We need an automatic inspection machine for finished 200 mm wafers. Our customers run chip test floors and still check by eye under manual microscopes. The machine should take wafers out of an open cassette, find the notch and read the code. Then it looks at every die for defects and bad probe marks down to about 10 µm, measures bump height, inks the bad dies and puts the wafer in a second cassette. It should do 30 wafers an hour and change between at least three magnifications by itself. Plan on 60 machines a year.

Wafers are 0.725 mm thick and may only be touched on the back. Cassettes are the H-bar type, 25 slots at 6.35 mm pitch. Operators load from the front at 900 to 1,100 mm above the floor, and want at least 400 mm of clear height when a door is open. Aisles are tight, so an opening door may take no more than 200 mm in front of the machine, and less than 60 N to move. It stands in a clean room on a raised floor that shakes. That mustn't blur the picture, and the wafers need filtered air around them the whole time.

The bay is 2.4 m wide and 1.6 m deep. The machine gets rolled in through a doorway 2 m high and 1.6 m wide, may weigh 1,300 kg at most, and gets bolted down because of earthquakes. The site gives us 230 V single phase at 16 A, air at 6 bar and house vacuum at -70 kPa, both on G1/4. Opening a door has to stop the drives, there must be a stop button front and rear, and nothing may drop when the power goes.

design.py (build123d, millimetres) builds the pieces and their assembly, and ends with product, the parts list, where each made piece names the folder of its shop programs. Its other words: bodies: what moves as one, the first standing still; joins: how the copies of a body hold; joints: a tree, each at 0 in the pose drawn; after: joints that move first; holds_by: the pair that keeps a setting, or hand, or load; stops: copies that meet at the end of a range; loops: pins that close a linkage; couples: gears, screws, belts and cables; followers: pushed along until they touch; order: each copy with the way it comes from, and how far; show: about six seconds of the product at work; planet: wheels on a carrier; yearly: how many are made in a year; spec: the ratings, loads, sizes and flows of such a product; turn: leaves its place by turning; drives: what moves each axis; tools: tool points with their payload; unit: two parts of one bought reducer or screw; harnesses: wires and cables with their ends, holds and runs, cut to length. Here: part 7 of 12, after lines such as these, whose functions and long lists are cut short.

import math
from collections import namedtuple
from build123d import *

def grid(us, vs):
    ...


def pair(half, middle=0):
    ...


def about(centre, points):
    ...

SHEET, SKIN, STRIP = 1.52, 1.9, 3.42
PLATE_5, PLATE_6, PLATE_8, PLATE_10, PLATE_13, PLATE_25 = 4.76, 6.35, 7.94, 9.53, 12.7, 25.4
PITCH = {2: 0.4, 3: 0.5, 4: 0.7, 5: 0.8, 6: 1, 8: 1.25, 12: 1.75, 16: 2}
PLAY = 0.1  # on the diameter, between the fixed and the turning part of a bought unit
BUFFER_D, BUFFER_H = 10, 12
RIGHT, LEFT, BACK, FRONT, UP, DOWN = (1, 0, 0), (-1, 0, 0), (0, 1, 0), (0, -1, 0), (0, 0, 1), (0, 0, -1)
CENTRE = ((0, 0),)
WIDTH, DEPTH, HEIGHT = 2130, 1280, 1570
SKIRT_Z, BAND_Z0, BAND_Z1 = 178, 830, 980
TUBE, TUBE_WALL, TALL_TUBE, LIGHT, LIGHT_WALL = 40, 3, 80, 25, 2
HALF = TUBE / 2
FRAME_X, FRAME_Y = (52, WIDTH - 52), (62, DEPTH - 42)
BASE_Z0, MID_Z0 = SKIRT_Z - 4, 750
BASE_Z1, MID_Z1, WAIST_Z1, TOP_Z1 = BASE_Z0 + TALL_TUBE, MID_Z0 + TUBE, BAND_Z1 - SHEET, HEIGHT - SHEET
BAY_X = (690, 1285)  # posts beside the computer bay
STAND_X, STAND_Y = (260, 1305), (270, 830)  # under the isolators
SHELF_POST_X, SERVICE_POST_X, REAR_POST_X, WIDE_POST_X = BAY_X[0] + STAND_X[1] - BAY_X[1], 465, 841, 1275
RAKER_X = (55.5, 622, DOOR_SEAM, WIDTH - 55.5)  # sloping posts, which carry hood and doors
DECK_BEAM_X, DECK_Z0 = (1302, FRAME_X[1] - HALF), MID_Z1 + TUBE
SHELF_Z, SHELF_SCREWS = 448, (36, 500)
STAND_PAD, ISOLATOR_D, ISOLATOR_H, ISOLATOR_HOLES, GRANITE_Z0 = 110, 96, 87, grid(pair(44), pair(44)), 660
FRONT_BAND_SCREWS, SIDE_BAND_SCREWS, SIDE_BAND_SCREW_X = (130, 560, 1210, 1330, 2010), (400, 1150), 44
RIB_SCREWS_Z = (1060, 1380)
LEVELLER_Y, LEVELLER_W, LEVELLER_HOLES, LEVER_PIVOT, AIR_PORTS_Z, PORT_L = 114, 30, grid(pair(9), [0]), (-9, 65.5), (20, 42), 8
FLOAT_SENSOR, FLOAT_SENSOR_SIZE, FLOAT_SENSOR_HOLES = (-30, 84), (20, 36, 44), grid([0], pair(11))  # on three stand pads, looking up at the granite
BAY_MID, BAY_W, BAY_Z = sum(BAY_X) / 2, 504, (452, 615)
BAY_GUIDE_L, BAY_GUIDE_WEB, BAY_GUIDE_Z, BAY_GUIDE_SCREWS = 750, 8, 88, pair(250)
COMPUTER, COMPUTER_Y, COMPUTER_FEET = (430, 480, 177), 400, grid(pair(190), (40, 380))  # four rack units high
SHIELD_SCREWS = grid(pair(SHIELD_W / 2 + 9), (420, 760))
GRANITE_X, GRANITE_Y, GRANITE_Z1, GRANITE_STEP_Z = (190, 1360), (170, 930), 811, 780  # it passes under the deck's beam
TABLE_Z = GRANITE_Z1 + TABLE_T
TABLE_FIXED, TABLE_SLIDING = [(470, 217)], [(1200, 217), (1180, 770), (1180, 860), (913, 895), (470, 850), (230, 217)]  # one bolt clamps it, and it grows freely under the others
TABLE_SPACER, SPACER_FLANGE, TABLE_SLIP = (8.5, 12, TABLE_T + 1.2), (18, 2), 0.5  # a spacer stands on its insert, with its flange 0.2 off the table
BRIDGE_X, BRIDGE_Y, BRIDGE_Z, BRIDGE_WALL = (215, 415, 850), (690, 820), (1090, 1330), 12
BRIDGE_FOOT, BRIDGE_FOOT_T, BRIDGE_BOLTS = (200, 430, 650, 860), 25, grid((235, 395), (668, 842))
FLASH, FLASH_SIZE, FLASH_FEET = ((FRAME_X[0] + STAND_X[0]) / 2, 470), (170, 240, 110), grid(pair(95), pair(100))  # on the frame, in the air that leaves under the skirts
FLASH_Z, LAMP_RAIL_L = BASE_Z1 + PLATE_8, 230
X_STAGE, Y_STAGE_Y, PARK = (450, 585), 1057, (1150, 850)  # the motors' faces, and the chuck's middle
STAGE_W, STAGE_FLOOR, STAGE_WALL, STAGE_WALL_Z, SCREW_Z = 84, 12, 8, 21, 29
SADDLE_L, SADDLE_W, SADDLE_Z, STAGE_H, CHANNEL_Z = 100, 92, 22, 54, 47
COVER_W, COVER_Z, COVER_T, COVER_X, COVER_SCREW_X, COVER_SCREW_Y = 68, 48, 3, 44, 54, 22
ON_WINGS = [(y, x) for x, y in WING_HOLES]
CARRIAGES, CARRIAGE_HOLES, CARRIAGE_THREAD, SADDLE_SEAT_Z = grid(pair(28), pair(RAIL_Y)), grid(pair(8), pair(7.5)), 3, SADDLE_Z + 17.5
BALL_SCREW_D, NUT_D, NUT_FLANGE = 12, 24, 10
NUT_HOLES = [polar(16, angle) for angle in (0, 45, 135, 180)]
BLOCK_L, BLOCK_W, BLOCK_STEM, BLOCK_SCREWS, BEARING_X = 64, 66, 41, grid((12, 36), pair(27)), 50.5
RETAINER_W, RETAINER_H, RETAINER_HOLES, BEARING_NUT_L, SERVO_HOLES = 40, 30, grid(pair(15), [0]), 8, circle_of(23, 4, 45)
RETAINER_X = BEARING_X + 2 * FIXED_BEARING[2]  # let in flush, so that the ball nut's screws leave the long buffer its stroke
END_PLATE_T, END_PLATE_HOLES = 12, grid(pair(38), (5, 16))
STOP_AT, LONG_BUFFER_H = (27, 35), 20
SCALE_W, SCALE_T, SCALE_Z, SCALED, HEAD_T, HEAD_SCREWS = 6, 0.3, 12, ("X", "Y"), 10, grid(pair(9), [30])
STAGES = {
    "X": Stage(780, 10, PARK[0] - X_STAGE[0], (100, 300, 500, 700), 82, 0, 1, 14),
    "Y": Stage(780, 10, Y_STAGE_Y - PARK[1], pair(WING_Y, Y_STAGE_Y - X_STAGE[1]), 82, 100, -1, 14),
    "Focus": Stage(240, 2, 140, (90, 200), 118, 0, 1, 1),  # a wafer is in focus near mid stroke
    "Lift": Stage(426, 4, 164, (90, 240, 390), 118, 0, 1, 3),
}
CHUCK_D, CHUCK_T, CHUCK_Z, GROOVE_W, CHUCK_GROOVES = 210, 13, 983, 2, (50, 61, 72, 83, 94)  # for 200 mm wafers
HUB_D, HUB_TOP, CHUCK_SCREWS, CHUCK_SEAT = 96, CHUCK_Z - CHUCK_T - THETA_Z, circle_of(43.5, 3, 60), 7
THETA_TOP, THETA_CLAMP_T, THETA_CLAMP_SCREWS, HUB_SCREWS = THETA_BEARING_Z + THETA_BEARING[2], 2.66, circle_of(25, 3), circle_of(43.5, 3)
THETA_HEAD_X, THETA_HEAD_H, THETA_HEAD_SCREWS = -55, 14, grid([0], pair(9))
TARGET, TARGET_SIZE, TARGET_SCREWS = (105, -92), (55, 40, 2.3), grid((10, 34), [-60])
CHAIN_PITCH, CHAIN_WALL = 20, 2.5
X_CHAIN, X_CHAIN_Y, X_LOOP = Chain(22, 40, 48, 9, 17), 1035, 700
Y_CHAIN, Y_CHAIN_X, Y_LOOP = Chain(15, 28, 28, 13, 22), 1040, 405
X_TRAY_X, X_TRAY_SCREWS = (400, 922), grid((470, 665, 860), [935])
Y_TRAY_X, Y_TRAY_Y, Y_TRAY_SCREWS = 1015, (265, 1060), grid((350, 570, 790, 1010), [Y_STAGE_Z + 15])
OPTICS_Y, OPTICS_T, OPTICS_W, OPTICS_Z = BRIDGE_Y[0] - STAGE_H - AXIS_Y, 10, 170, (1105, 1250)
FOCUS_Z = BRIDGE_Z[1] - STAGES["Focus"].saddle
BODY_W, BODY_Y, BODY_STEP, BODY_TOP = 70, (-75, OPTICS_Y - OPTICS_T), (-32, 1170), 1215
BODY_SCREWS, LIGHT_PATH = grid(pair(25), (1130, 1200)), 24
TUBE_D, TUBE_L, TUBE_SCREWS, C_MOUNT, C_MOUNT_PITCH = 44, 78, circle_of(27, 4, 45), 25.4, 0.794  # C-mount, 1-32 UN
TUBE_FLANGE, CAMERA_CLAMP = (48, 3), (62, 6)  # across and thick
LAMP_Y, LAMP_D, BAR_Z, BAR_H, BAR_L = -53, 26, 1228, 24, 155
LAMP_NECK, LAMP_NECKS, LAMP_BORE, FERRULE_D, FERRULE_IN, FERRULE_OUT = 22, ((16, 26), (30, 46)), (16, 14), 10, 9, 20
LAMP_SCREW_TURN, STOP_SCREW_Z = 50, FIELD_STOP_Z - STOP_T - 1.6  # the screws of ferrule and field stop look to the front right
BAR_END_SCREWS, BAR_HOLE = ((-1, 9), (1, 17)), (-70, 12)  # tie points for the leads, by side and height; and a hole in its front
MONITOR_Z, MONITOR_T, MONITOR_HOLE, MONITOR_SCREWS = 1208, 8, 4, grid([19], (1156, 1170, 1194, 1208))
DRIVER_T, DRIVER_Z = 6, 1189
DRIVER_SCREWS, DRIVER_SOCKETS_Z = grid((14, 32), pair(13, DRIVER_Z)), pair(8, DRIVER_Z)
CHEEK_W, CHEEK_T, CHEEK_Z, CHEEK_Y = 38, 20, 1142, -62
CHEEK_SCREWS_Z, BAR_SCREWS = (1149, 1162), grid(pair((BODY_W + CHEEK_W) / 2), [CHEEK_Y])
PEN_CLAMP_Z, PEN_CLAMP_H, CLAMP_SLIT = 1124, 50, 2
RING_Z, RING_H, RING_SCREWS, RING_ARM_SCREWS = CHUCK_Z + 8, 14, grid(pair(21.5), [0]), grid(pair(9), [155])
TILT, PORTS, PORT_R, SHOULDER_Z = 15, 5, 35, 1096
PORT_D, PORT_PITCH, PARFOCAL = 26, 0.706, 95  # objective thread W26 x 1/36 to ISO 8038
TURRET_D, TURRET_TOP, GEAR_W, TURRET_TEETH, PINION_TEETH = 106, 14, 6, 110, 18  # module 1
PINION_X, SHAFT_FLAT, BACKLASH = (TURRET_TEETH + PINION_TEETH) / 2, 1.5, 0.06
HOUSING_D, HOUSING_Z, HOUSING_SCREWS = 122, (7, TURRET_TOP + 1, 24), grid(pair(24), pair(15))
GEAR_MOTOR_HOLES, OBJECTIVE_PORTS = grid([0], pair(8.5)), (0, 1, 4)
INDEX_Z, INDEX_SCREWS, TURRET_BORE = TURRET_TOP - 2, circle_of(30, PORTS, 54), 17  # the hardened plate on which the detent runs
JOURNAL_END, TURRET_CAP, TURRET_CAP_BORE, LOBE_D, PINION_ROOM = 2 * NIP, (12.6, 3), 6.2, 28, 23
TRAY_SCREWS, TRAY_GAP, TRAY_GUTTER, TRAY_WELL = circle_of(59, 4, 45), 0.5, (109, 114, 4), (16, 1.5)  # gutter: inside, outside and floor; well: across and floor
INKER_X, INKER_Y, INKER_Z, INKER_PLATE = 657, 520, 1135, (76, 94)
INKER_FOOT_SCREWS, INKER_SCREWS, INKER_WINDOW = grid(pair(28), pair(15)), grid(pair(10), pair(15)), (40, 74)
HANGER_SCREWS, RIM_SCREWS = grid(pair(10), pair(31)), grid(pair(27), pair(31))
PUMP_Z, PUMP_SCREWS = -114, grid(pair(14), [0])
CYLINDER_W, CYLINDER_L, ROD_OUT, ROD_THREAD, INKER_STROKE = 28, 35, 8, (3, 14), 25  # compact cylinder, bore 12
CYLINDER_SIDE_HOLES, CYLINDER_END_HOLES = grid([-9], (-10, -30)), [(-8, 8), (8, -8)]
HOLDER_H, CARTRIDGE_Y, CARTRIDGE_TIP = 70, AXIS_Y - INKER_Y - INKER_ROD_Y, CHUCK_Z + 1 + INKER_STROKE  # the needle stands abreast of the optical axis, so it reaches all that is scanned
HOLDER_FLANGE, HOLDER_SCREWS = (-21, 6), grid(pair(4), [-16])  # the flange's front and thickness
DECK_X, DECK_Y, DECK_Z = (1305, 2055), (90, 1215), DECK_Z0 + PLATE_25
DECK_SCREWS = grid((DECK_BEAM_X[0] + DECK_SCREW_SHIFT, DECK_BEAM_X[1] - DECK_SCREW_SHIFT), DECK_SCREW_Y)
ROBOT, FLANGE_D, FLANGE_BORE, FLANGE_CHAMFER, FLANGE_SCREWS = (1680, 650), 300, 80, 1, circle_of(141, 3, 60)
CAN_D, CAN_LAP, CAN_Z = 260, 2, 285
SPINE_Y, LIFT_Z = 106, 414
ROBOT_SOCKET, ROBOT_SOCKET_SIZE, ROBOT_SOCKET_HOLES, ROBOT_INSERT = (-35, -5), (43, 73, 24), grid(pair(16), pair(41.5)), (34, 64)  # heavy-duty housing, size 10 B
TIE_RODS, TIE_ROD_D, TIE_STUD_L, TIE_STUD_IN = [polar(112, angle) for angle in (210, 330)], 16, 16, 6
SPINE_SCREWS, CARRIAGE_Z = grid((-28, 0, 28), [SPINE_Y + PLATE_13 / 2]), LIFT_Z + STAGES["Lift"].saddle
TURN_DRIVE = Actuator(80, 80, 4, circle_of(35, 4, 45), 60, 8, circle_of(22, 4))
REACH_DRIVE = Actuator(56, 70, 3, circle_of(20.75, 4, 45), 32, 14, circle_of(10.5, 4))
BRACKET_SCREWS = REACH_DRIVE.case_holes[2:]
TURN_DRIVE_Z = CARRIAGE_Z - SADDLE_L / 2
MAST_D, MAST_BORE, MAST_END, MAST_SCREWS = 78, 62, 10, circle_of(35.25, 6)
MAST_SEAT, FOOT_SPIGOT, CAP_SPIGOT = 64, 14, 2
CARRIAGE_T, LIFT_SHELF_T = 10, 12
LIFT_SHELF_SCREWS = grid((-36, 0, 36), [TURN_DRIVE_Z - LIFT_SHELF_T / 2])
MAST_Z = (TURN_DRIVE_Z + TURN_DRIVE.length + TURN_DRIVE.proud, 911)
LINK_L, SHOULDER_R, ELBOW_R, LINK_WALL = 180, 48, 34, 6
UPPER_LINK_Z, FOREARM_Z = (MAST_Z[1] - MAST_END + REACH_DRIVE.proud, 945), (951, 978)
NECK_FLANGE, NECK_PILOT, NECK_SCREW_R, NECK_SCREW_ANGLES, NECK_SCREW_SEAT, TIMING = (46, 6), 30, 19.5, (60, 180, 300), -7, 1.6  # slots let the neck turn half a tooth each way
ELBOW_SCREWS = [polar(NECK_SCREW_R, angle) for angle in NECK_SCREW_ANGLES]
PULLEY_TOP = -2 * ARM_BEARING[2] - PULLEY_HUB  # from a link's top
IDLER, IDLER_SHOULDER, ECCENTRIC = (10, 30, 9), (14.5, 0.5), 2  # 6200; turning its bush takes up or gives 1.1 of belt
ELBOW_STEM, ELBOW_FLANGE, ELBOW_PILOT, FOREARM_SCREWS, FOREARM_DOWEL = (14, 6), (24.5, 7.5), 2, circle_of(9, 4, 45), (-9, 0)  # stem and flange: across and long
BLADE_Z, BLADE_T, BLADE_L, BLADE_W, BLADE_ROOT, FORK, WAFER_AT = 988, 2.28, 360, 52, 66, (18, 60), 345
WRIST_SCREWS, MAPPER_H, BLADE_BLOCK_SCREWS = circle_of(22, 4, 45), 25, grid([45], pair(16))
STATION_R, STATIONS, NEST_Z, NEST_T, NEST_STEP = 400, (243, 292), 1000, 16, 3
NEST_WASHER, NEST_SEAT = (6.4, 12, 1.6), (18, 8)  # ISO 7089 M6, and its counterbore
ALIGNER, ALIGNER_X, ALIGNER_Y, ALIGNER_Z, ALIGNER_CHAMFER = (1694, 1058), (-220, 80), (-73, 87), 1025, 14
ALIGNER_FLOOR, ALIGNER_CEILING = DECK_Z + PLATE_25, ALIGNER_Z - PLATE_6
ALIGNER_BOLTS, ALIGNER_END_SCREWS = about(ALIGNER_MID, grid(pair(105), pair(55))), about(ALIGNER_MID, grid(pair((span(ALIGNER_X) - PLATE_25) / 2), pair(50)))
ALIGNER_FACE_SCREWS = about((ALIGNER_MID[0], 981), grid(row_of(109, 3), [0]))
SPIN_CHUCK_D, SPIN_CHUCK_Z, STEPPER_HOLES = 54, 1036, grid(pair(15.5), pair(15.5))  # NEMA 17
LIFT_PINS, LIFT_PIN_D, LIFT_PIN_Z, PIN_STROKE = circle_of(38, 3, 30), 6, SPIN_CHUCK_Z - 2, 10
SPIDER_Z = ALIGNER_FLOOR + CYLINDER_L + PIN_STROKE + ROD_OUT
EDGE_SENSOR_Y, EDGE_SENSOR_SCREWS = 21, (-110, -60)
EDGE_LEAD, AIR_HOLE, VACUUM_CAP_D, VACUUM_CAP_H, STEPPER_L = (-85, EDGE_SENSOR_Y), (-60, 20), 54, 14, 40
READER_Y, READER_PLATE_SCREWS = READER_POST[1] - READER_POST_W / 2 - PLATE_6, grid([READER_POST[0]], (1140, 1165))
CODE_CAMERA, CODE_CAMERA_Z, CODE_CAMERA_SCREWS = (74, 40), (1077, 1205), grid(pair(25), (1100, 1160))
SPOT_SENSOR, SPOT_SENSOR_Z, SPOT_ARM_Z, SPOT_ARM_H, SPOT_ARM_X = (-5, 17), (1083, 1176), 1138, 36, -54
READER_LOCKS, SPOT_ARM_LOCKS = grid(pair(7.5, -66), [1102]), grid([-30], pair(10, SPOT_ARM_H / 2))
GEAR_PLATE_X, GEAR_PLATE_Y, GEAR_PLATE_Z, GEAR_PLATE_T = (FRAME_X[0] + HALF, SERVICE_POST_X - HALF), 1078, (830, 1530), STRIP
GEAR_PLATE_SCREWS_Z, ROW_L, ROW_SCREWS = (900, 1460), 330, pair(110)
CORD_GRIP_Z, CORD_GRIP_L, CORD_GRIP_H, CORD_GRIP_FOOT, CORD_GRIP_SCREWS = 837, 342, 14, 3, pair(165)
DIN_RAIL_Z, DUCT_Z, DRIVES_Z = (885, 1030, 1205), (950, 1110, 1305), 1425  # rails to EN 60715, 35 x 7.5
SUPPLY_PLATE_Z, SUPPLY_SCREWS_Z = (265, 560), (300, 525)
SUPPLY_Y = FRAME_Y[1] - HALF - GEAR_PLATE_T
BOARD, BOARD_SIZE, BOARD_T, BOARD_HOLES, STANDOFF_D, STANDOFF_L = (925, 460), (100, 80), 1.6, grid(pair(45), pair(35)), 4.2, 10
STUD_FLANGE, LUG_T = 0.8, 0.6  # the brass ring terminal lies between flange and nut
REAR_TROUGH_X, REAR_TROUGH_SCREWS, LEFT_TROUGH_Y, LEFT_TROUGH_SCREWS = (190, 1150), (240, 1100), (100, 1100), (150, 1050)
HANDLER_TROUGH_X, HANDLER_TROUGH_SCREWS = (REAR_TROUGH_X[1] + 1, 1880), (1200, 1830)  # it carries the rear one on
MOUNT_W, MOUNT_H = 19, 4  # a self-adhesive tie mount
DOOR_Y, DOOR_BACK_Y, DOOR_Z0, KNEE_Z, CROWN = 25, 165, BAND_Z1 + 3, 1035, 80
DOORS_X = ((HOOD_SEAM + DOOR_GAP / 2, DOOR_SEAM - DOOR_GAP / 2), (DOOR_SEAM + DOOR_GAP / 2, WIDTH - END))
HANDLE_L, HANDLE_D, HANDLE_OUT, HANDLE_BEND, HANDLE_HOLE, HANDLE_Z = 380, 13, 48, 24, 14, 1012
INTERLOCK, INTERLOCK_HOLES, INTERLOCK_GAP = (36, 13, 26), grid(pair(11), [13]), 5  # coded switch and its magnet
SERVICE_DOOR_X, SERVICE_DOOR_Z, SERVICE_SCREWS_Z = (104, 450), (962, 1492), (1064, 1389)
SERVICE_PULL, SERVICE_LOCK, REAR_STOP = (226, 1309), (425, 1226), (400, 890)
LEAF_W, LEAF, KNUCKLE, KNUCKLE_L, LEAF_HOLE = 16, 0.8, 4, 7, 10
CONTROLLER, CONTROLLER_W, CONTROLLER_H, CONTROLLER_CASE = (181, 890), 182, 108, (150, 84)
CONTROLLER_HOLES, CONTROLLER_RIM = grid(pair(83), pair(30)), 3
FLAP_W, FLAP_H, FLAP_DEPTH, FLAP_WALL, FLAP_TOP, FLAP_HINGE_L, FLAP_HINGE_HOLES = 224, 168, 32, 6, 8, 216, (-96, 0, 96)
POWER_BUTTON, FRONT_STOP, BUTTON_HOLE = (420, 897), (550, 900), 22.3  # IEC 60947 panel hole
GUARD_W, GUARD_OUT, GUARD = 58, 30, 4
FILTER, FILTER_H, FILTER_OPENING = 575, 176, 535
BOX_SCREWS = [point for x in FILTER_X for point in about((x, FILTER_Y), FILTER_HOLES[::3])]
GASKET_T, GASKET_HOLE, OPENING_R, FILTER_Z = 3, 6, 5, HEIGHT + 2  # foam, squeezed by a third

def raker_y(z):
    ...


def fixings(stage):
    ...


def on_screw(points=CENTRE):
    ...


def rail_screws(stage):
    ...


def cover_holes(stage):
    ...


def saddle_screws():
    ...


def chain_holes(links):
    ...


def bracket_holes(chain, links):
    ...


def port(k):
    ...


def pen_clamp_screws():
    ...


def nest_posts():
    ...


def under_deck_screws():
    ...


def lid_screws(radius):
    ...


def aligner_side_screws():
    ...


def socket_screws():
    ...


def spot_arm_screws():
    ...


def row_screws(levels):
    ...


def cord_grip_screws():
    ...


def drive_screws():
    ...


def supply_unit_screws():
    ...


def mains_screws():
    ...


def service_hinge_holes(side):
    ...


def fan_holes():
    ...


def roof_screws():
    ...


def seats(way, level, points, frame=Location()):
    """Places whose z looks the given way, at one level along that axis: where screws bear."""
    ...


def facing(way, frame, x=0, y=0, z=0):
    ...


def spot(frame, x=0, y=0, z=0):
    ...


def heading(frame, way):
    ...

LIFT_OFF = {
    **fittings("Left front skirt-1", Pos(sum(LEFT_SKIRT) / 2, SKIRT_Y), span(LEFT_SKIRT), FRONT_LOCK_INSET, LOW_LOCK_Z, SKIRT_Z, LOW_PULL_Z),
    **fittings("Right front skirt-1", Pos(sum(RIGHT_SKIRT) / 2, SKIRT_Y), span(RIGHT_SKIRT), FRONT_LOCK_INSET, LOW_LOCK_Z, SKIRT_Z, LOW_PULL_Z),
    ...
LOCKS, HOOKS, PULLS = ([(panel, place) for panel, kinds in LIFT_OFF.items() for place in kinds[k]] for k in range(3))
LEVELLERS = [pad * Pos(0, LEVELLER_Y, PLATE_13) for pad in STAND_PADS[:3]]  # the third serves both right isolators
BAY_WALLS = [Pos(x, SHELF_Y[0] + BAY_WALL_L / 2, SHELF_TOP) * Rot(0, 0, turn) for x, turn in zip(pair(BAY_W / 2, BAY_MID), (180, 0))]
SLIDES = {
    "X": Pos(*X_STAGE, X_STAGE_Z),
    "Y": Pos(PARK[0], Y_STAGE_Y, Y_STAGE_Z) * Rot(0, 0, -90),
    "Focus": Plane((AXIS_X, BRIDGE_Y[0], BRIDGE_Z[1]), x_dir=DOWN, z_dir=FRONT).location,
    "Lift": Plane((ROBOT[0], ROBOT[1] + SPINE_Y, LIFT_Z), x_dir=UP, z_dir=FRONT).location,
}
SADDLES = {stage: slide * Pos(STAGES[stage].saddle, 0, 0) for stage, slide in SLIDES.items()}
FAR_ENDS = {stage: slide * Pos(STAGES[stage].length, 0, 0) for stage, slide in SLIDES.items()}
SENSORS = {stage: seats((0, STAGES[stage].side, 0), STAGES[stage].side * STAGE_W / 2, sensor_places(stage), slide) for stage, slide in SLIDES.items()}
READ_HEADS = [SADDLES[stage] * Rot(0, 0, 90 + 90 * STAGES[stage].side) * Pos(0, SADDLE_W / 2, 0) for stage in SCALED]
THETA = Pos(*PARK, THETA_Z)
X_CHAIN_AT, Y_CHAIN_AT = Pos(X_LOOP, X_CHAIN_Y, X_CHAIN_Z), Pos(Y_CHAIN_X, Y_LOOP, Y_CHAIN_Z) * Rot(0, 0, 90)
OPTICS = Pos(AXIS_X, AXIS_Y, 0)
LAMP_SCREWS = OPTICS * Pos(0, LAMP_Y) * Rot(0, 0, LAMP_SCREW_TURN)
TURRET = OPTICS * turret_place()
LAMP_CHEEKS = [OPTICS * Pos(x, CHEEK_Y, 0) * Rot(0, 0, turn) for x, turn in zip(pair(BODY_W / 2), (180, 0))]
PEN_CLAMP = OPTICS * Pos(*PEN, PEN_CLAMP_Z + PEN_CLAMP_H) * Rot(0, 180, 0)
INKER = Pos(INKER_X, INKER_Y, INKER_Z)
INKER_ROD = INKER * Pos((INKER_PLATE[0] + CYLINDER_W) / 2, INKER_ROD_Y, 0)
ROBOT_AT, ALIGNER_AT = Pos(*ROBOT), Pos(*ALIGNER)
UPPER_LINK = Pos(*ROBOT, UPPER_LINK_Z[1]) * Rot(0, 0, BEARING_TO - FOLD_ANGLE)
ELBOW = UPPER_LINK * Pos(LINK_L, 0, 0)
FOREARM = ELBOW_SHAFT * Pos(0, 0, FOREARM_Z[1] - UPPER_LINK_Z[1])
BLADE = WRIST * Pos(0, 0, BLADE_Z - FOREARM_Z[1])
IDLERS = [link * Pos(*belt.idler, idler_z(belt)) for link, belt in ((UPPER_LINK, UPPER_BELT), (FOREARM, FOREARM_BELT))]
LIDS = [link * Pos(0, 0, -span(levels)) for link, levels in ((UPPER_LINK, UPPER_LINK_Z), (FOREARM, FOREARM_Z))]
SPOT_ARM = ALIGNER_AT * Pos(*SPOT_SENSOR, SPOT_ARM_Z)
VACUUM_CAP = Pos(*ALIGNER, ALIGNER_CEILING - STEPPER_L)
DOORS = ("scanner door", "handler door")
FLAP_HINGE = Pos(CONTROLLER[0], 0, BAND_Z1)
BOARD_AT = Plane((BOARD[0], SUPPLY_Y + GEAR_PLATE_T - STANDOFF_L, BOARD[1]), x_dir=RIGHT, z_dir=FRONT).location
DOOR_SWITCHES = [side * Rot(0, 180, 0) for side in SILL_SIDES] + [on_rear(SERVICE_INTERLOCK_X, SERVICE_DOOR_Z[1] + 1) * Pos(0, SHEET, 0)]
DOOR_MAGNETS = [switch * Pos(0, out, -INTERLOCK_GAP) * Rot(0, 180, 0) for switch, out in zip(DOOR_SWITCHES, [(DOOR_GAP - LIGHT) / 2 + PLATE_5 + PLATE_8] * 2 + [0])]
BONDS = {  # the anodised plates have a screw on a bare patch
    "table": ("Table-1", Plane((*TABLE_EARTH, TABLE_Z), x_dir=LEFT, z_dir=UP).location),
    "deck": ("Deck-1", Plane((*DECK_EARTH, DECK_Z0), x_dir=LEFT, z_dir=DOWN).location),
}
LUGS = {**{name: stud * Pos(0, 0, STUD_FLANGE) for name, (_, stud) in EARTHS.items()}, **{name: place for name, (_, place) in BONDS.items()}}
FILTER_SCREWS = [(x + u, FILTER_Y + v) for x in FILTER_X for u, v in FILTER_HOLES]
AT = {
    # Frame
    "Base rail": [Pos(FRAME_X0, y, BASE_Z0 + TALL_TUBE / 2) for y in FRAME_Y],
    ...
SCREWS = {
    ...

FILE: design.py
    "heat shield": ("Button screw M3x6", seats(UP, SHEET, SHIELD_SCREWS, AT["Heat shield"][0])),
    **{f"bay guide {k + 1}": ("Button screw M4x8", seats(RIGHT, SHEET, grid(BAY_GUIDE_SCREWS, [BAY_GUIDE_Z]), wall)) for k, wall in enumerate(BAY_WALLS)},
    "computer": ("Button screw M5x12", seats(DOWN, SHELF_Z, about((BAY_MID, COMPUTER_Y), COMPUTER_FEET))),
    "isolators": ("Cap screw M6x16", seats(UP, GRANITE_Z0 - ISOLATOR_H + 5, [point for stand in grid(STAND_X, STAND_Y) for point in about(stand, ISOLATOR_HOLES)])),
    "levelling valves": ("Cap screw M4x20", [seat for valve in LEVELLERS for seat in seats(DOWN, -PLATE_13, LEVELLER_HOLES, valve)]),
    "float sensors": ("Cap screw M4x20", [seat for sensor in AT["Float sensor"] for seat in seats(DOWN, -PLATE_13, FLOAT_SENSOR_HOLES, sensor)]),
    "table": ("Cap screw M8x40", seats(UP, TABLE_Z, TABLE_FIXED) + [spacer * Pos(0, 0, TABLE_SPACER[2] + SPACER_FLANGE[1]) for spacer in AT["Table spacer"]]),
    "bridge": ("Cap screw M8x40", seats(UP, GRANITE_Z1 + BRIDGE_FOOT_T, BRIDGE_BOLTS)),
    "flash lamp": ("Button screw M5x8", seats(UP, FLASH_Z + 2, about(FLASH, FLASH_FEET))),
    **{f"{stage} base": ("Cap screw M4x16", seats(UP, STAGE_FLOOR - 5, fixings(stage), slide)) for stage, slide in SLIDES.items()},
    **{f"{stage} rails": ("Cap screw M3x10", seats(UP, STAGE_FLOOR + 3, rail_screws(stage), slide)) for stage, slide in SLIDES.items()},
    **{f"{stage} block": ("Cap screw M4x35", seats(UP, STAGE_FLOOR + 27, BLOCK_SCREWS, slide)) for stage, slide in SLIDES.items()},
    **{f"{stage} retainer": ("Sunk screw M3x10", seats(RIGHT, RETAINER_X + STRIP, on_screw(RETAINER_HOLES), slide)) for stage, slide in SLIDES.items()},
    **{f"{stage} motor": ("Cap screw M4x12", seats(LEFT, -5, on_screw(SERVO_HOLES), slide)) for stage, slide in SLIDES.items()},
    **{f"{stage} cover": ("Button screw M3x8", seats(UP, COVER_Z + COVER_T, cover_holes(stage), slide)) for stage, slide in SLIDES.items()},
    **{f"{stage} saddle": ("Cap screw M3x20", seats(UP, SADDLE_SEAT_Z, saddle_screws(), saddle)) for stage, saddle in SADDLES.items()},
    **{f"{stage} nut": ("Cap screw M4x16", seats(LEFT, -SADDLE_L / 2 - NUT_FLANGE, on_screw(NUT_HOLES), saddle)) for stage, saddle in SADDLES.items()},
    **{f"{stage} end": ("Cap screw M3x16", seats(RIGHT, END_PLATE_T - 4, END_PLATE_HOLES, end)) for stage, end in FAR_ENDS.items()},
    **{f"{stage} head": ("Cap screw M3x16", seats(BACK, HEAD_T, HEAD_SCREWS, head)) for stage, head in zip(SCALED, READ_HEADS)},
    "X tray": ("Button screw M4x8", seats(UP, TABLE_Z + SHEET, X_TRAY_SCREWS)),
    "Y tray": ("Button screw M4x8", seats(LEFT, PARK[0] - STAGE_W / 2 - STRIP, Y_TRAY_SCREWS)),
    "X chain": ("Cap screw M3x40", seats(UP, 2 * X_CHAIN.radius + CHAIN_WALL, chain_holes(X_CHAIN.upper), X_CHAIN_AT)),
    "Y chain": ("Button screw M3x6", seats(UP, CHAIN_WALL, chain_holes(Y_CHAIN.lower), Y_CHAIN_AT)),
    "X chain foot": ("Button screw M3x6", seats(UP, CHAIN_WALL, bracket_holes(X_CHAIN, X_CHAIN.lower), X_CHAIN_AT)),
    "Y chain head": ("Button screw M3x8", seats(UP, 2 * Y_CHAIN.radius + CHAIN_WALL, bracket_holes(Y_CHAIN, Y_CHAIN.upper), Y_CHAIN_AT)),
    "theta": ("Cap screw M4x16", seats(UP, PLATE_6, ON_WINGS, THETA)),
    "target": ("Cap screw M4x12", seats(UP, 2 * PLATE_6, TARGET_SCREWS, THETA)),
    "theta clamp": ("Sunk screw M3x10", seats(UP, THETA_TOP + THETA_CLAMP_T, THETA_CLAMP_SCREWS, THETA)),
    "theta hub": ("Sunk screw M3x10", seats(UP, HUB_TOP, HUB_SCREWS, THETA)),
    "theta head": ("Cap screw M3x20", seats(UP, THETA_HEAD_H, THETA_HEAD_SCREWS, AT["Theta head"][0])),
    "chuck": ("Cap screw M3x16", seats(UP, CHUCK_Z - CHUCK_SEAT, about(PARK, CHUCK_SCREWS))),
    "optics plate": ("Cap screw M4x12", seats(FRONT, BODY_Y[1] + 5, about((0, FOCUS_Z), ON_WINGS), OPTICS)),
    "illuminator": ("Cap screw M4x12", seats(BACK, OPTICS_Y - 5, BODY_SCREWS + pen_clamp_screws(), OPTICS)),
    "camera tube": ("Cap screw M3x12", seats(UP, BODY_TOP + CAMERA_CLAMP[1], TUBE_SCREWS, OPTICS)),
    **{f"lamp cheek {k + 1}": ("Cap screw M4x35", seats(RIGHT, 27, grid([0], CHEEK_SCREWS_Z), cheek)) for k, cheek in enumerate(LAMP_CHEEKS)},
    "lamp bar": ("Cap screw M4x20", seats(UP, BAR_Z + 12, BAR_SCREWS, OPTICS)),
    "ferrule": ("Cap screw M3x10", seats(FRONT, -(FERRULE_D - PLAY) / 2 - 10, [(0, BAR_Z - FERRULE_IN / 2)], LAMP_SCREWS)),
    "field stop": ("Button screw M3x8", seats(FRONT, -LAMP_D / 2 - 1, [(0, BODY_STEP[1] + STOP_SCREW_Z)], LAMP_SCREWS)),
    **{f"bar end {k + 1}": ("Cap screw M3x10", seats((side, 0, 0), side * BAR_L / 2, [(LAMP_Y - 12, BAR_Z + z)], OPTICS)) for k, (side, z) in enumerate(BAR_END_SCREWS)},
    "flash monitor": ("Cap screw M4x16", seats(BACK, CHEEK_T / 2 + MONITOR_T, MONITOR_SCREWS, LAMP_CHEEKS[0])),
    "turret driver": ("Cap screw M3x12", seats(FRONT, -CHEEK_T / 2 - DRIVER_T, DRIVER_SCREWS, LAMP_CHEEKS[1])),
    "pen clamp": ("Cap screw M4x20", seats(RIGHT, 9, grid([-22], pair(15, PEN_CLAMP_H / 2)), PEN_CLAMP)),
    "ring arm": ("Cap screw M4x12", seats(DOWN, BRIDGE_Z[0] - PLATE_5, RING_ARM_SCREWS, OPTICS)),
    "ring light": ("Button screw M3x10", seats(UP, RING_Z + RING_H + PLATE_5, RING_SCREWS, OPTICS)),
    "turret housing": ("Cap screw M4x12", seats(DOWN, HOUSING_Z[1] + 5, HOUSING_SCREWS, TURRET)),
    "turret motor": ("Cap screw M2x10", seats(DOWN, HOUSING_Z[1] + 3, about((PINION_X, 0), GEAR_MOTOR_HOLES), TURRET)),
    "turret": ("Cap screw M6x16", seats(DOWN, -TURRET_CAP[1], CENTRE, TURRET)),
    "index plate": ("Sunk screw M3x10", seats(UP, TURRET_TOP, INDEX_SCREWS, TURRET)),
    "gear tray": ("Cap screw M2x10", seats(DOWN, 0, TRAY_SCREWS, TURRET)),
    "inker arm": ("Cap screw M5x20", seats(FRONT, BRIDGE_Y[0] - INKER_Y - 10, INKER_FOOT_SCREWS, INKER)),
    "inker plate": ("Cap screw M4x30", seats(FRONT, -10, INKER_SCREWS, INKER)),
    "pump hanger": ("Cap screw M4x16", seats(FRONT, -10, HANGER_SCREWS, INKER)),
    "inker rim": ("Cap screw M4x20", seats(FRONT, -PLATE_13, RIM_SCREWS, INKER)),
    "ink pump": ("Cap screw M4x12", seats(BACK, PLATE_6, about((0, PUMP_Z), PUMP_SCREWS), INKER)),
    "inker cylinder": ("Cap screw M4x35", seats(LEFT, -CYLINDER_W / 2, CYLINDER_SIDE_HOLES, INKER_ROD * Rot(0, 180, 0))),
    "cartridge holder": ("Cap screw M3x12", seats(DOWN, -ROD_OUT - HOLDER_FLANGE[1], HOLDER_SCREWS, INKER_ROD)),
    "cartridge": ("Button screw M3x6", seats(LEFT, -9.98, [(CARTRIDGE_Y, 8 - HOLDER_H - ROD_OUT)], INKER_ROD)),

    "deck": ("Cap screw M6x25", seats(UP, DECK_Z - 7, DECK_SCREWS)),
    "under deck": ("Cap screw M6x35", seats(DOWN, DECK_Z0, under_deck_screws())),
    "robot": ("Cap screw M6x25", seats(UP, DECK_Z + PLATE_13, FLANGE_SCREWS, ROBOT_AT)),
    "spine top": ("Cap screw M6x20", seats(UP, DECK_Z + PLATE_13 - 7, SPINE_SCREWS, ROBOT_AT)),
    "spine foot": ("Cap screw M6x20", seats(DOWN, CAN_Z - PLATE_13 + 7, SPINE_SCREWS, ROBOT_AT)),
    "tie rods": ("Cap screw M5x20", seats(DOWN, CAN_Z - PLATE_13, TIE_RODS, ROBOT_AT)),
    "lift carriage": ("Cap screw M4x12", seats(FRONT, SPINE_Y - STAGE_H - 5, about((0, CARRIAGE_Z), ON_WINGS), ROBOT_AT)),
    "lift shelf": ("Cap screw M4x16", seats(BACK, SPINE_Y - STAGE_H - 5, LIFT_SHELF_SCREWS, ROBOT_AT)),
    "turn drive": ("Cap screw M4x20", seats(DOWN, TURN_DRIVE_Z - LIFT_SHELF_T, TURN_DRIVE.case_holes, ROBOT_AT)),
    "turn output": ("Cap screw M4x16", seats(UP, MAST_Z[0] + MAST_END, TURN_DRIVE.output_holes, ROBOT_AT)),
    "mast foot": ("Sunk screw M4x12", [facing(RIGHT, AT["Mast"][0] * Rot(0, 0, 90 * k), MAST_D / 2, z=FOOT_SPIGOT / 2) for k in range(4)]),
    "mast cap": ("Cap screw M3x12", seats(UP, MAST_Z[1] - 4, MAST_SCREWS, ROBOT_AT)),
    "reach drive": ("Cap screw M3x35", seats(UP, UPPER_LINK_Z[1] + PULLEY_TOP - 4, REACH_DRIVE.case_holes, ROBOT_AT)),
    "shoulder": ("Cap screw M4x30", seats(UP, -5, REACH_DRIVE.output_holes, UPPER_LINK)),
    "upper lid": ("Button screw M3x6", seats(DOWN, -SHEET, lid_screws(SHOULDER_R), LIDS[0])),
    "forearm lid": ("Button screw M3x6", seats(DOWN, -SHEET, lid_screws(ELBOW_R), LIDS[1])),
    "elbow neck": ("Cap screw M3x12", seats(DOWN, NECK_SCREW_SEAT, ELBOW_SCREWS, ELBOW)),
    "forearm": ("Sunk screw M3x10", seats(UP, 0, FOREARM_SCREWS, FOREARM)),
    **{f"idler {k}": ("Cap screw M3x16", [facing(DOWN, idler, ECCENTRIC)]) for k, idler in enumerate(IDLERS, 1)},
    "mapper": ("Cap screw M3x30", seats(UP, BLADE_T + MAPPER_H - 4, WRIST_SCREWS, BLADE)),
    "blade block": ("Button screw M3x8", seats(DOWN, 0, BLADE_BLOCK_SCREWS, BLADE)),
    "cassette plates": ("Cap screw M6x20", seats(UP, NEST_Z - NEST_SEAT[1] + NEST_WASHER[2], nest_posts())),
    "aligner base": ("Cap screw M4x20", seats(DOWN, ALIGNER_FLOOR - 13, ALIGNER_END_SCREWS + CYLINDER_END_HOLES, ALIGNER_AT)),
    "aligner top": ("Sunk screw M4x12", seats(UP, ALIGNER_Z, ALIGNER_END_SCREWS, ALIGNER_AT)),
    "aligner front": ("Button screw M3x6", seats(FRONT, ALIGNER_Y[0] - SHEET, aligner_side_screws() + ALIGNER_FACE_SCREWS, ALIGNER_AT) + seats(FRONT, ALIGNER_Y[0] - SHEET - 1, socket_screws(), ALIGNER_AT)),
    "aligner back": ("Button screw M3x6", seats(BACK, ALIGNER_Y[1] + SHEET, aligner_side_screws(), ALIGNER_AT)),
    "spin motor": ("Sunk screw M3x10", seats(UP, ALIGNER_Z, STEPPER_HOLES, ALIGNER_AT)),
    "vacuum cap": ("Cap screw M3x16", seats(DOWN, 4 - VACUUM_CAP_H, STEPPER_HOLES[::3], VACUUM_CAP)),
    "lift pins": ("Cap screw M3x12", seats(DOWN, SPIDER_Z, LIFT_PINS, ALIGNER_AT)),
    "edge sensor": ("Cap screw M4x12", seats(DOWN, ALIGNER_CEILING, grid(EDGE_SENSOR_SCREWS, [EDGE_SENSOR_Y]), ALIGNER_AT)),
    "reader plate": ("Cap screw M4x16", seats(FRONT, READER_Y, READER_PLATE_SCREWS, ALIGNER_AT)),
    "spot clamp": ("Cap screw M4x20", seats(RIGHT, 9, grid([-22], pair(10, SPOT_ARM_H / 2)), SPOT_ARM)),
    "reader heads": ("Cap screw M4x12", seats(BACK, READER_Y + PLATE_6, CODE_CAMERA_SCREWS + spot_arm_screws(), ALIGNER_AT)),
    "reader locks": ("Button screw M4x8", seats(FRONT, READER_Y, READER_LOCKS, ALIGNER_AT) + seats(FRONT, 2, SPOT_ARM_LOCKS, SPOT_ARM)),
    **{f"gear plate {k + 1}": ("Button screw M5x12", seats(way, x + way[0] * GEAR_PLATE_T, grid(FRAME_Y[1:], GEAR_PLATE_SCREWS_Z))) for k, (x, way) in enumerate(zip(GEAR_PLATE_X, (RIGHT, LEFT)))},
    "rows": ("Button screw M4x8", seats(BACK, GEAR_PLATE_Y + 1, row_screws(DIN_RAIL_Z)) + seats(BACK, GEAR_PLATE_Y + 1.5, row_screws(DUCT_Z))),
    "drives": ("Button screw M4x8", seats(BACK, GEAR_PLATE_Y + 3, drive_screws())),
    "cord grip": ("Button screw M4x8", seats(BACK, GEAR_PLATE_Y + CORD_GRIP_FOOT, cord_grip_screws())),
    "supply plate": ("Button screw M5x12", seats(FRONT, SUPPLY_Y, grid((REAR_POST_X, BAY_X[1]), SUPPLY_SCREWS_Z))),
    "mains inlet": ("Button screw M3x6", seats(BACK, SUPPLY_Y + GEAR_PLATE_T + 3, mains_screws())),
    "supply units": ("Button screw M4x8", seats(BACK, SUPPLY_Y + GEAR_PLATE_T, supply_unit_screws())),
    "trigger board": ("Button screw M3x6", seats(UP, BOARD_T, BOARD_HOLES, BOARD_AT)),
    **{f"{plate} earth": ("Button screw M5x8", [LUGS[plate] * Pos(0, 0, LUG_T)]) for plate in BONDS},
    "rear trough": ("Button screw M5x8", seats(FRONT, -SHEET, grid(REAR_TROUGH_SCREWS + HANDLER_TROUGH_SCREWS, [MID_Z0 + HALF]), AT["Rear trough"][0])),
    "left trough": ("Button screw M5x8", seats(FRONT, -SHEET, grid(LEFT_TROUGH_SCREWS, [MID_Z0 + HALF]), AT["Left trough"][0])),
    **{f"{door} {half}": ("Cap screw M4x20", seats(BACK, INTERLOCK[1], INTERLOCK_HOLES, place))
       for half, places in (("switch", DOOR_SWITCHES), ("magnet", DOOR_MAGNETS)) for door, place in zip(DOORS, places)},
    "scanner handle": ("Button screw M5x12", seats(BACK, DOOR_Y + SKIN, grid(pair(HANDLE_L / 2, sum(DOORS_X[0]) / 2), [HANDLE_Z]))),
    "handler handle": ("Button screw M5x12", seats(BACK, DOOR_Y + SKIN, grid(pair(HANDLE_L / 2, sum(DOORS_X[1]) / 2), [HANDLE_Z]))),
    "left rib": ("Button screw M5x30", seats(RIGHT, RAKER_X[0] + LIGHT / 2 + PLATE_5, [(raker_y(z), z) for z in RIB_SCREWS_Z])),
    "right rib": ("Button screw M5x30", seats(LEFT, RAKER_X[1] - LIGHT / 2 - PLATE_5, [(raker_y(z), z) for z in RIB_SCREWS_Z])),
    "front bands": ("Button screw M5x8", seats(UP, BAND_Z1, grid(FRONT_BAND_SCREWS, FRAME_Y[:1]))),
    "left band": ("Button screw M5x8", seats(UP, BAND_Z1, grid([SIDE_BAND_SCREW_X], SIDE_BAND_SCREWS))),
    "right band": ("Button screw M5x8", seats(UP, BAND_Z1, grid([WIDTH - SIDE_BAND_SCREW_X], SIDE_BAND_SCREWS))),
    "controller": ("Button screw M3x6", seats(BACK, SHEET, [(CONTROLLER[0] + x, CONTROLLER[1] + z) for x, z in CONTROLLER_HOLES])),
    "button guard": ("Button screw M3x10", seats(UP, BAND_Z1 + GUARD, grid(pair(GUARD_W / 2 - 10, POWER_BUTTON[0]), [LEAF_HOLE]))),
    "flap hinge": ("Button screw M3x6", seats(UP, LEAF, grid(FLAP_HINGE_HOLES, [LEAF_HOLE]), FLAP_HINGE)),
    "flap": ("Button screw M3x8", seats(UP, LEAF, grid(FLAP_HINGE_HOLES, [-LEAF_HOLE]), FLAP_HINGE)),
    "service hinge": ("Button screw M3x6", seats(BACK, DEPTH + LEAF, service_hinge_holes(-1))),
    "service door": ("Button screw M3x6", seats(BACK, DEPTH + LEAF, service_hinge_holes(1))),
    "fans": ("Button screw M4x12", seats(BACK, DEPTH + 1.6, fan_holes())),
    "lock cam": ("Button screw M5x8", seats(FRONT, DEPTH - 10.1, [SERVICE_LOCK])),
    "service panel": ("Button screw M5x30", seats(BACK, DEPTH, grid((FRAME_X[0], SERVICE_POST_X), SERVICE_SCREWS_Z))),
    "roofs": ("Button screw M3x6", seats(UP, HEIGHT, roof_screws())),
    "filters": ("Button screw M5x12", seats(DOWN, TOP_Z1, FILTER_SCREWS)),
    "filter box": ("Button screw M5x12", seats(UP, FILTER_Z + FILTER_H + SHEET, BOX_SCREWS)),
    **{f"loom bracket {k}": ("Button screw M3x6", seats(DOWN, -SHEET, BRACKET_SCREWS, place)) for k, place in enumerate(AT["Loom bracket"], 1)},
    "robot socket": ("Button screw M4x12", seats(DOWN, -4, ROBOT_SOCKET_HOLES, AT["Robot socket"][0])),
}
SET = {}  # the copies in each set of screws
for set_name, (screw_name, screw_places) in SCREWS.items():
    SET[set_name] = [f"{screw_name}-{len(AT.get(screw_name, [])) + k + 1}" for k in range(len(screw_places))]
    AT.setdefault(screw_name, []).extend(screw_places)


def copies(name, piece):
    return [place * piece for place in AT[name]]


def every(*names):
    return [f"{name}-{k + 1}" for name in names for k in range(len(AT[name]))]


def some(name, *numbers):
    return [f"{name}-{k}" for k in numbers]


def screws(*set_names):
    return [copy for name in set_names for copy in SET[name]]


def joined(how, firsts, seconds):
    """One join for each pair; a single copy stands for all pairs."""
    return [[a, b, how] for a, b in zip(firsts, [seconds] * len(firsts) if isinstance(seconds, str) else seconds, strict=True)]


def put(names, way, travel=120):
    return {"put": [names] if isinstance(names, str) else names, "from": list(way), "travel": travel}


def group(name, first, *steps):
    """Built aside, beginning with the first copies."""
    return {"group": name, "steps": [{"put": [first] if isinstance(first, str) else first}, *steps]}


def tighten(set_name, *further):
    """Further moves lead out of the machine, where the screws' own axis doesn't."""
    name, places = SCREWS[set_name]
    way, travel = heading(places[0], UP), int(name.rpartition("x")[2]) + 5
    return {"put": SET[set_name], "path": [[travel * v for v in way], *further]} if further else put(SET[set_name], way, travel)


def made(folder, material, finish, **more):
    return {"folder": folder, "material": material, "finish": finish, **more}


def bought(name, material, finish, grams, threads=(), **more):
    return {"bought": name, "material": material, "finish": finish, "grams": grams, **({"threads": list(threads)} if threads else {}), **more}


def stainless(standard):
    """A2-70, as all screws in a clean room."""
    return {"bought": standard, "material": STAINLESS, "finish": "stainless steel"}


def threaded(d, axis, start, end, at=CENTRE, male=False, pitch=None):
    index = "xyz".index(axis)
    return [{"male": male, "d": d, "pitch": pitch or PITCH[d], "from": [*p[:index], start, *p[index:]], "to": [*p[:index], end, *p[index:]]} for p in at]


def weld_stud(d, length, flange):
    return bought(f"weld stud M{d} x {length} with flange {flange}, steel 4.8, copper plated", STEEL, "copper", round(0.0065 * d * d * length, 1), threaded(d, "z", STUD_FLANGE, length, male=True))


STEEL, PANEL_STEEL, STAINLESS, TURNED_STAINLESS = "mild steel S235", "steel DC01", "stainless steel 304", "stainless steel 303"
ALLOY, SHEET_ALLOY = "aluminium 6061-T6", "aluminium 5052-H32"
BLACK, GREY, SILVER, VIOLET = "#1c1c1f paint", "#8c8b87 paint", "#c6c7c9 paint", "#8582b4 paint"
ANODISED, BRIGHT = "#232326 anodised aluminium", "aluminium"


def fitted(panel, name, kind):
    """The copies of a fitting that serve one lift-off panel."""
    return [f"{name}-{k + 1}" for k, (owner, _) in enumerate(kind) if owner == panel]


def outward(panel):
    return heading(LIFT_OFF[panel][0][0], FRONT)


GUIDE = "size 9 stainless miniature guideway with long, sealed, self-lubricating carriages, cut to length"
SERVO, BRAKED_SERVO = (f"100 W AC servo, flange 40, 230 V, 0.32 N m at 3000 rpm, with encoder{more}" for more in ("", " and 24 V holding brake"))
NUT_THREAD = threaded(10, "x", BEARING_X - BEARING_NUT_L, BEARING_X + 1, male=True, pitch=1)
SLIDE_JOINT = {"X": "x axis", "Y": "y axis", "Focus": "focus", "Lift": "robot lift"}
SLIDE_ON = {"X": "frame", "Y": "X saddle", "Focus": "frame", "Lift": "frame"}


def ball_screw(stage):
    return f"ground ball screw {BALL_SCREW_D} x {STAGES[stage].lead}, class C5, thread {STAGES[stage].length - BLOCK_L - 1} long, with preloaded nut, wipers and grease nipple"


def of_stage(stage, *names):
    """One slide's copies of the pieces that all four share."""
    k = list(STAGES).index(stage)
    return [copy for name in names for each in [len(AT[name]) // len(STAGES)] for copy in every(name)[k * each:(k + 1) * each]]


def on_scaled(stage, name):
    return some(name, SCALED.index(stage) + 1) if stage in SCALED else []


def paired_bearing(number, sizes, grams):
    return bought(f"angular contact ball bearing {number}, {' x '.join(map(str, sizes))}, of a preloaded back-to-back pair", "bearing steel 100Cr6", "steel", grams)


def stage_travel(stage):
    length, _, saddle, _, _, stop_post, *_ = STAGES[stage]
    return [BLOCK_L + LONG_BUFFER_H + SADDLE_L / 2 - saddle, length - stop_post - BUFFER_H - SADDLE_L / 2 - saddle]


def stage_fixed(stage):
    return (every(*[f"{stage} {name}" for name in ("base", "cover", "rail", "motor")]) + screws(*[f"{stage} {name}" for name in ("base", "rails", "block", "retainer", "motor", "cover", "end")])
            + of_stage(stage, "Motor block", "End plate", "Fixed bearing outer", "Free bearing outer", "Bearing retainer", "Long buffer", "Short buffer", "Limit sensor") + on_scaled(stage, "Scale"))


def stage_sliding(stage):
    return of_stage(stage, "Saddle", "Rail carriage", "Dowel") + every(f"{stage} nut") + screws(f"{stage} saddle", f"{stage} nut") + on_scaled(stage, "Read head") + SET.get(f"{stage} head", [])


def stage_turning(stage):
    return every(f"{stage} screw", f"{stage} motor shaft") + of_stage(stage, "Fixed bearing inner", "Free bearing inner", "Circlip", "Bearing nut", "Coupling")


def stage_steps(stage):
    """The spindle is built aside with saddle and motor, and lowered on the carriages."""
    above, far, near = (heading(SLIDES[stage], way) for way in (UP, RIGHT, LEFT))
    sensor_side, scale_side = (heading(SENSORS[stage][0], way) for way in (UP, DOWN))
    length, post = STAGES[stage].length, [put("Stop post-1", near)] if STAGES[stage].stop_post else []
    bearings = [put(list(rings), far) for rings in zip(of_stage(stage, "Fixed bearing outer"), of_stage(stage, "Fixed bearing inner"))]
    return [
        put(f"{stage} base-1", above, 30), tighten(f"{stage} base"), put(every(f"{stage} rail"), above, 30), tighten(f"{stage} rails"),
        put(of_stage(stage, "Rail carriage"), far, length - STAGES[stage].saddle + SADDLE_L / 2),
        group(f"{stage} block", of_stage(stage, "Motor block"), *bearings, put(of_stage(stage, "Bearing retainer", "Long buffer"), far), tighten(f"{stage} retainer")),
        group(f"{stage} spindle", every(f"{stage} screw", f"{stage} nut"), put(of_stage(stage, "Saddle"), far, length), tighten(f"{stage} nut"), put(f"@{stage} block", near),
              put(of_stage(stage, "Bearing nut"), near), put(of_stage(stage, "Coupling"), near), put(every(f"{stage} motor", f"{stage} motor shaft"), near), tighten(f"{stage} motor")),
        put(f"@{stage} spindle", above, 30), tighten(f"{stage} block"), tighten(f"{stage} saddle"),
        put(of_stage(stage, "Free bearing outer", "Free bearing inner"), far, 20), put(of_stage(stage, "Circlip"), far, 20),
        group(f"{stage} end", of_stage(stage, "End plate"), *post, put(of_stage(stage, "Short buffer"), near)), put(f"@{stage} end", far, STAGES[stage].stop_post + 25), tighten(f"{stage} end"),
        put(f"{stage} cover-1", above, 30), tighten(f"{stage} cover"), put(of_stage(stage, "Dowel"), above, 30), put(of_stage(stage, "Limit sensor"), sensor_side, 30),
        *([put(on_scaled(stage, "Scale"), scale_side, 20), put(on_scaled(stage, "Read head"), scale_side, 20), tighten(f"{stage} head")] if stage in SCALED else [])]


CROSSED_ROLLERS, TORQUE_MOTOR = "slim crossed roller ring 60 x 76 x 8, preloaded", "frameless torque motor kit 40 x 8, 24 V, 0.1 N m"
PORT_THREADS = [{"male": False, "d": PORT_D, "pitch": PORT_PITCH, "from": spot(port(k)), "to": spot(port(k), z=7)} for k in range(PORTS)]
TURRET_MOTOR = "22 mm planetary gear motor with absolute encoder, 24 V 4 W, 0.25 N m at 90 rpm"
BALL_PLUNGER = "ball plunger M6 x 14 with socket, stroke 1, 11 to 18 N"
X_CARRIER, Y_CARRIER = (f"cleanroom cable carrier {chain.high} x {chain.wide}, R {chain.radius}, {links} links, with end bracket" for chain, links in ((X_CHAIN, 34), (Y_CHAIN, 40)))
INKER_SLIDE = f"air cylinder with slide table, bore 12, stroke {INKER_STROKE}, with preloaded ball guide, locking micrometer stop, two throttles and two reed switches"


def air_cylinder(stroke):
    return f"non-rotating compact air cylinder, bore 12, stroke {stroke}, double acting, with two throttles and two reed switches"


TURN_ACTUATOR = "hollow servo actuator 80 x 88 with strain wave gear 50:1, output bearing and encoder, 48 V 100 W, 10 N m"
REACH_ACTUATOR = "hollow servo actuator 56 x 84 with strain wave gear 50:1, output bearing and encoder, 48 V 40 W, 3.5 N m"
STEPPER = "hollow-shaft stepper NEMA 17 x 40, 1.5 A, 0.42 N m"
IDLER_BEARING = "shielded ball bearing 6200, 10 x 30 x 9"


def toothed_belt(belt, grams):
    return bought(f"endless toothed belt with steel cords, pitch {belt.pitch}, {belt.wide} wide, {belt.teeth} teeth", "rubber PU", "black rubber", grams, flexible=True)


def actuator_parts(name, unit, grams):
    case = threaded(unit.thread, "z", 0, -10, unit.case_holes) + threaded(unit.thread, "z", -unit.length, 10 - unit.length, unit.case_holes)
    return bought(name, "aluminium", "black paint", grams[0], case), bought(name, "steel", "steel", grams[1], threaded(4, "z", unit.proud, unit.proud - 10, unit.output_holes))


def arm_bearings(way, *numbers):
    return [put([f"Arm bearing outer-{k}", f"Arm bearing inner-{k}"], way) for k in numbers]


def in_link(k):
    return [f"{name}-{k}" for name in ("Idler bush", "Idler inner", "Swivel", "Swivel seal")] + screws(f"idler {k}")


def past_link(k):
    return [250 * v for v in heading(LIDS[k - 1], RIGHT)]


def from_under(k, name):
    return {"put": [name], "path": [[0, 0, -25], past_link(k)]}


def pulley_steps(k, pulley):
    """The slack belt is meshed with both pulleys in plain sight, and then tightened by its idler."""
    key = {"put": [f"Pulley key-{k}"], "path": [[2.5 * v for v in heading(AT["Pulley key"][k - 1], RIGHT)], [0, 0, -40]]}
    return [key, from_under(k, pulley), from_under(k, f"Pulley nut-{k}"),
            group(f"idler {k}", f"Idler bush-{k}", put([f"Idler inner-{k}", f"Idler outer-{k}"], DOWN)), from_under(k, f"@idler {k}"), tighten(f"idler {k}", [0, 0, -12], past_link(k))]


def lid_steps(k, lid, set_name):
    """The swivel is pushed home and its tube laid before the lid goes on."""
    return [group(f"swivel {k}", f"Swivel-{k}", put(f"Swivel seal-{k}", UP, 10)), from_under(k, f"@swivel {k}"),
            *[put(half, heading(place, BACK), 200) for half, place in zip(every(lid), AT[lid])], tighten(set_name, past_link(k))]


TURN_PARTS, REACH_PARTS = actuator_parts(TURN_ACTUATOR, TURN_DRIVE, (1050, 350)), actuator_parts(REACH_ACTUATOR, REACH_DRIVE, (480, 130))


Node = namedtuple("Node", "name entry at way lift")  # an end or a hold. Lift: the way off the face that a tied bundle lies on
Run = namedtuple("Run", "course bend slack how")
Lead = namedtuple("Lead", "kind d cores")  # a core: its signal, its pin at the load, its colour and its amps
STANDS = {"ferrule": 5, "ring": 11, "spade": 12, "D-sub": 34, "M8": 30, "M12": 40, "RJ45": 22, "C13": 44, "LC": 34, "BNC": 28, "Micro-Fit": 8, "Mini-Fit": 11, "pluggable": 10, "KK": 6, "PicoBlade": 2.2}  # out of the socket

WIRE_D = {"AWG32": 0.64, "AWG24": 1.1, "0.25": 1.4, "0.5": 1.7, "1": 2.4, "1.5": 3, "2.5": 3.7}
MOUNTS = []  # each tie mount: the copy that it sticks on, and its place


def end(name, on, by, at, out, row=None, **more):
    entry = {"on": on, "by": by, "at": list(at), "out": list(out), **({"row": list(row)} if row else {}), **more}
    return Node(name, entry, Vector(*at) + Vector(*out) * (0 if "drawn" in more else STANDS.get(by.split()[0], 0)), Vector(*out).normalized(), None)


def with_exit(plug, way, aside, out):
    """An angled plug: its cable leaves so far aside, and so far out."""
    return plug._replace(entry={**plug.entry, "exit": list(way)}, at=plug.at + Vector(*way) * aside + plug.way * out, way=Vector(*way))


def hold(entry, at, along, lift=None):
    return Node(None, entry, Vector(*at), Vector(*along).normalized(), lift and Vector(*lift))


def fork(at, along):
    return hold({}, at, along)


def tie(copy, face, lift, along, **more):
    """A cable tie round a bar or through a bridge of that copy."""
    return hold({"tie": copy, **more}, face, along, lift)


def mount(copy, face, lift, along, **more):
    """A cable tie through a mount that sticks on that copy."""
    MOUNTS.append((copy, Plane(tuple(face), x_dir=tuple(along), z_dir=tuple(lift)).location))
    return tie(f"Tie mount-{len(MOUNTS)}", Vector(*face) + Vector(*lift) * MOUNT_H, lift, along, **more)


def glued(copy, at, along, **more):
    return hold({"by": "glue", "on": copy, **more}, at, along)


def run(*course, bend=32, slack=0, **how):
    """Ends and holds in turn, and between them the corners round which the fitter leads it."""
    return Run(course, bend, slack, how)


def lying(trough, *course, bend=32):
    return run(*course, bend=bend, **{"in": trough})


def lead_out(node, start, toward, bend):
    """The corner at which a stretch turns away from the line of its end or hold."""
    gap = toward - start
    way = node.way if node.name or gap.dot(node.way) > 0 else -node.way
    turn = math.radians(way.get_angle(gap))
    out = min(bend * math.tan(min(turn, 2) / 2) * 1.3, 0.45 * gap.length)
    return [start + way * out] if out > bend / 8 else []
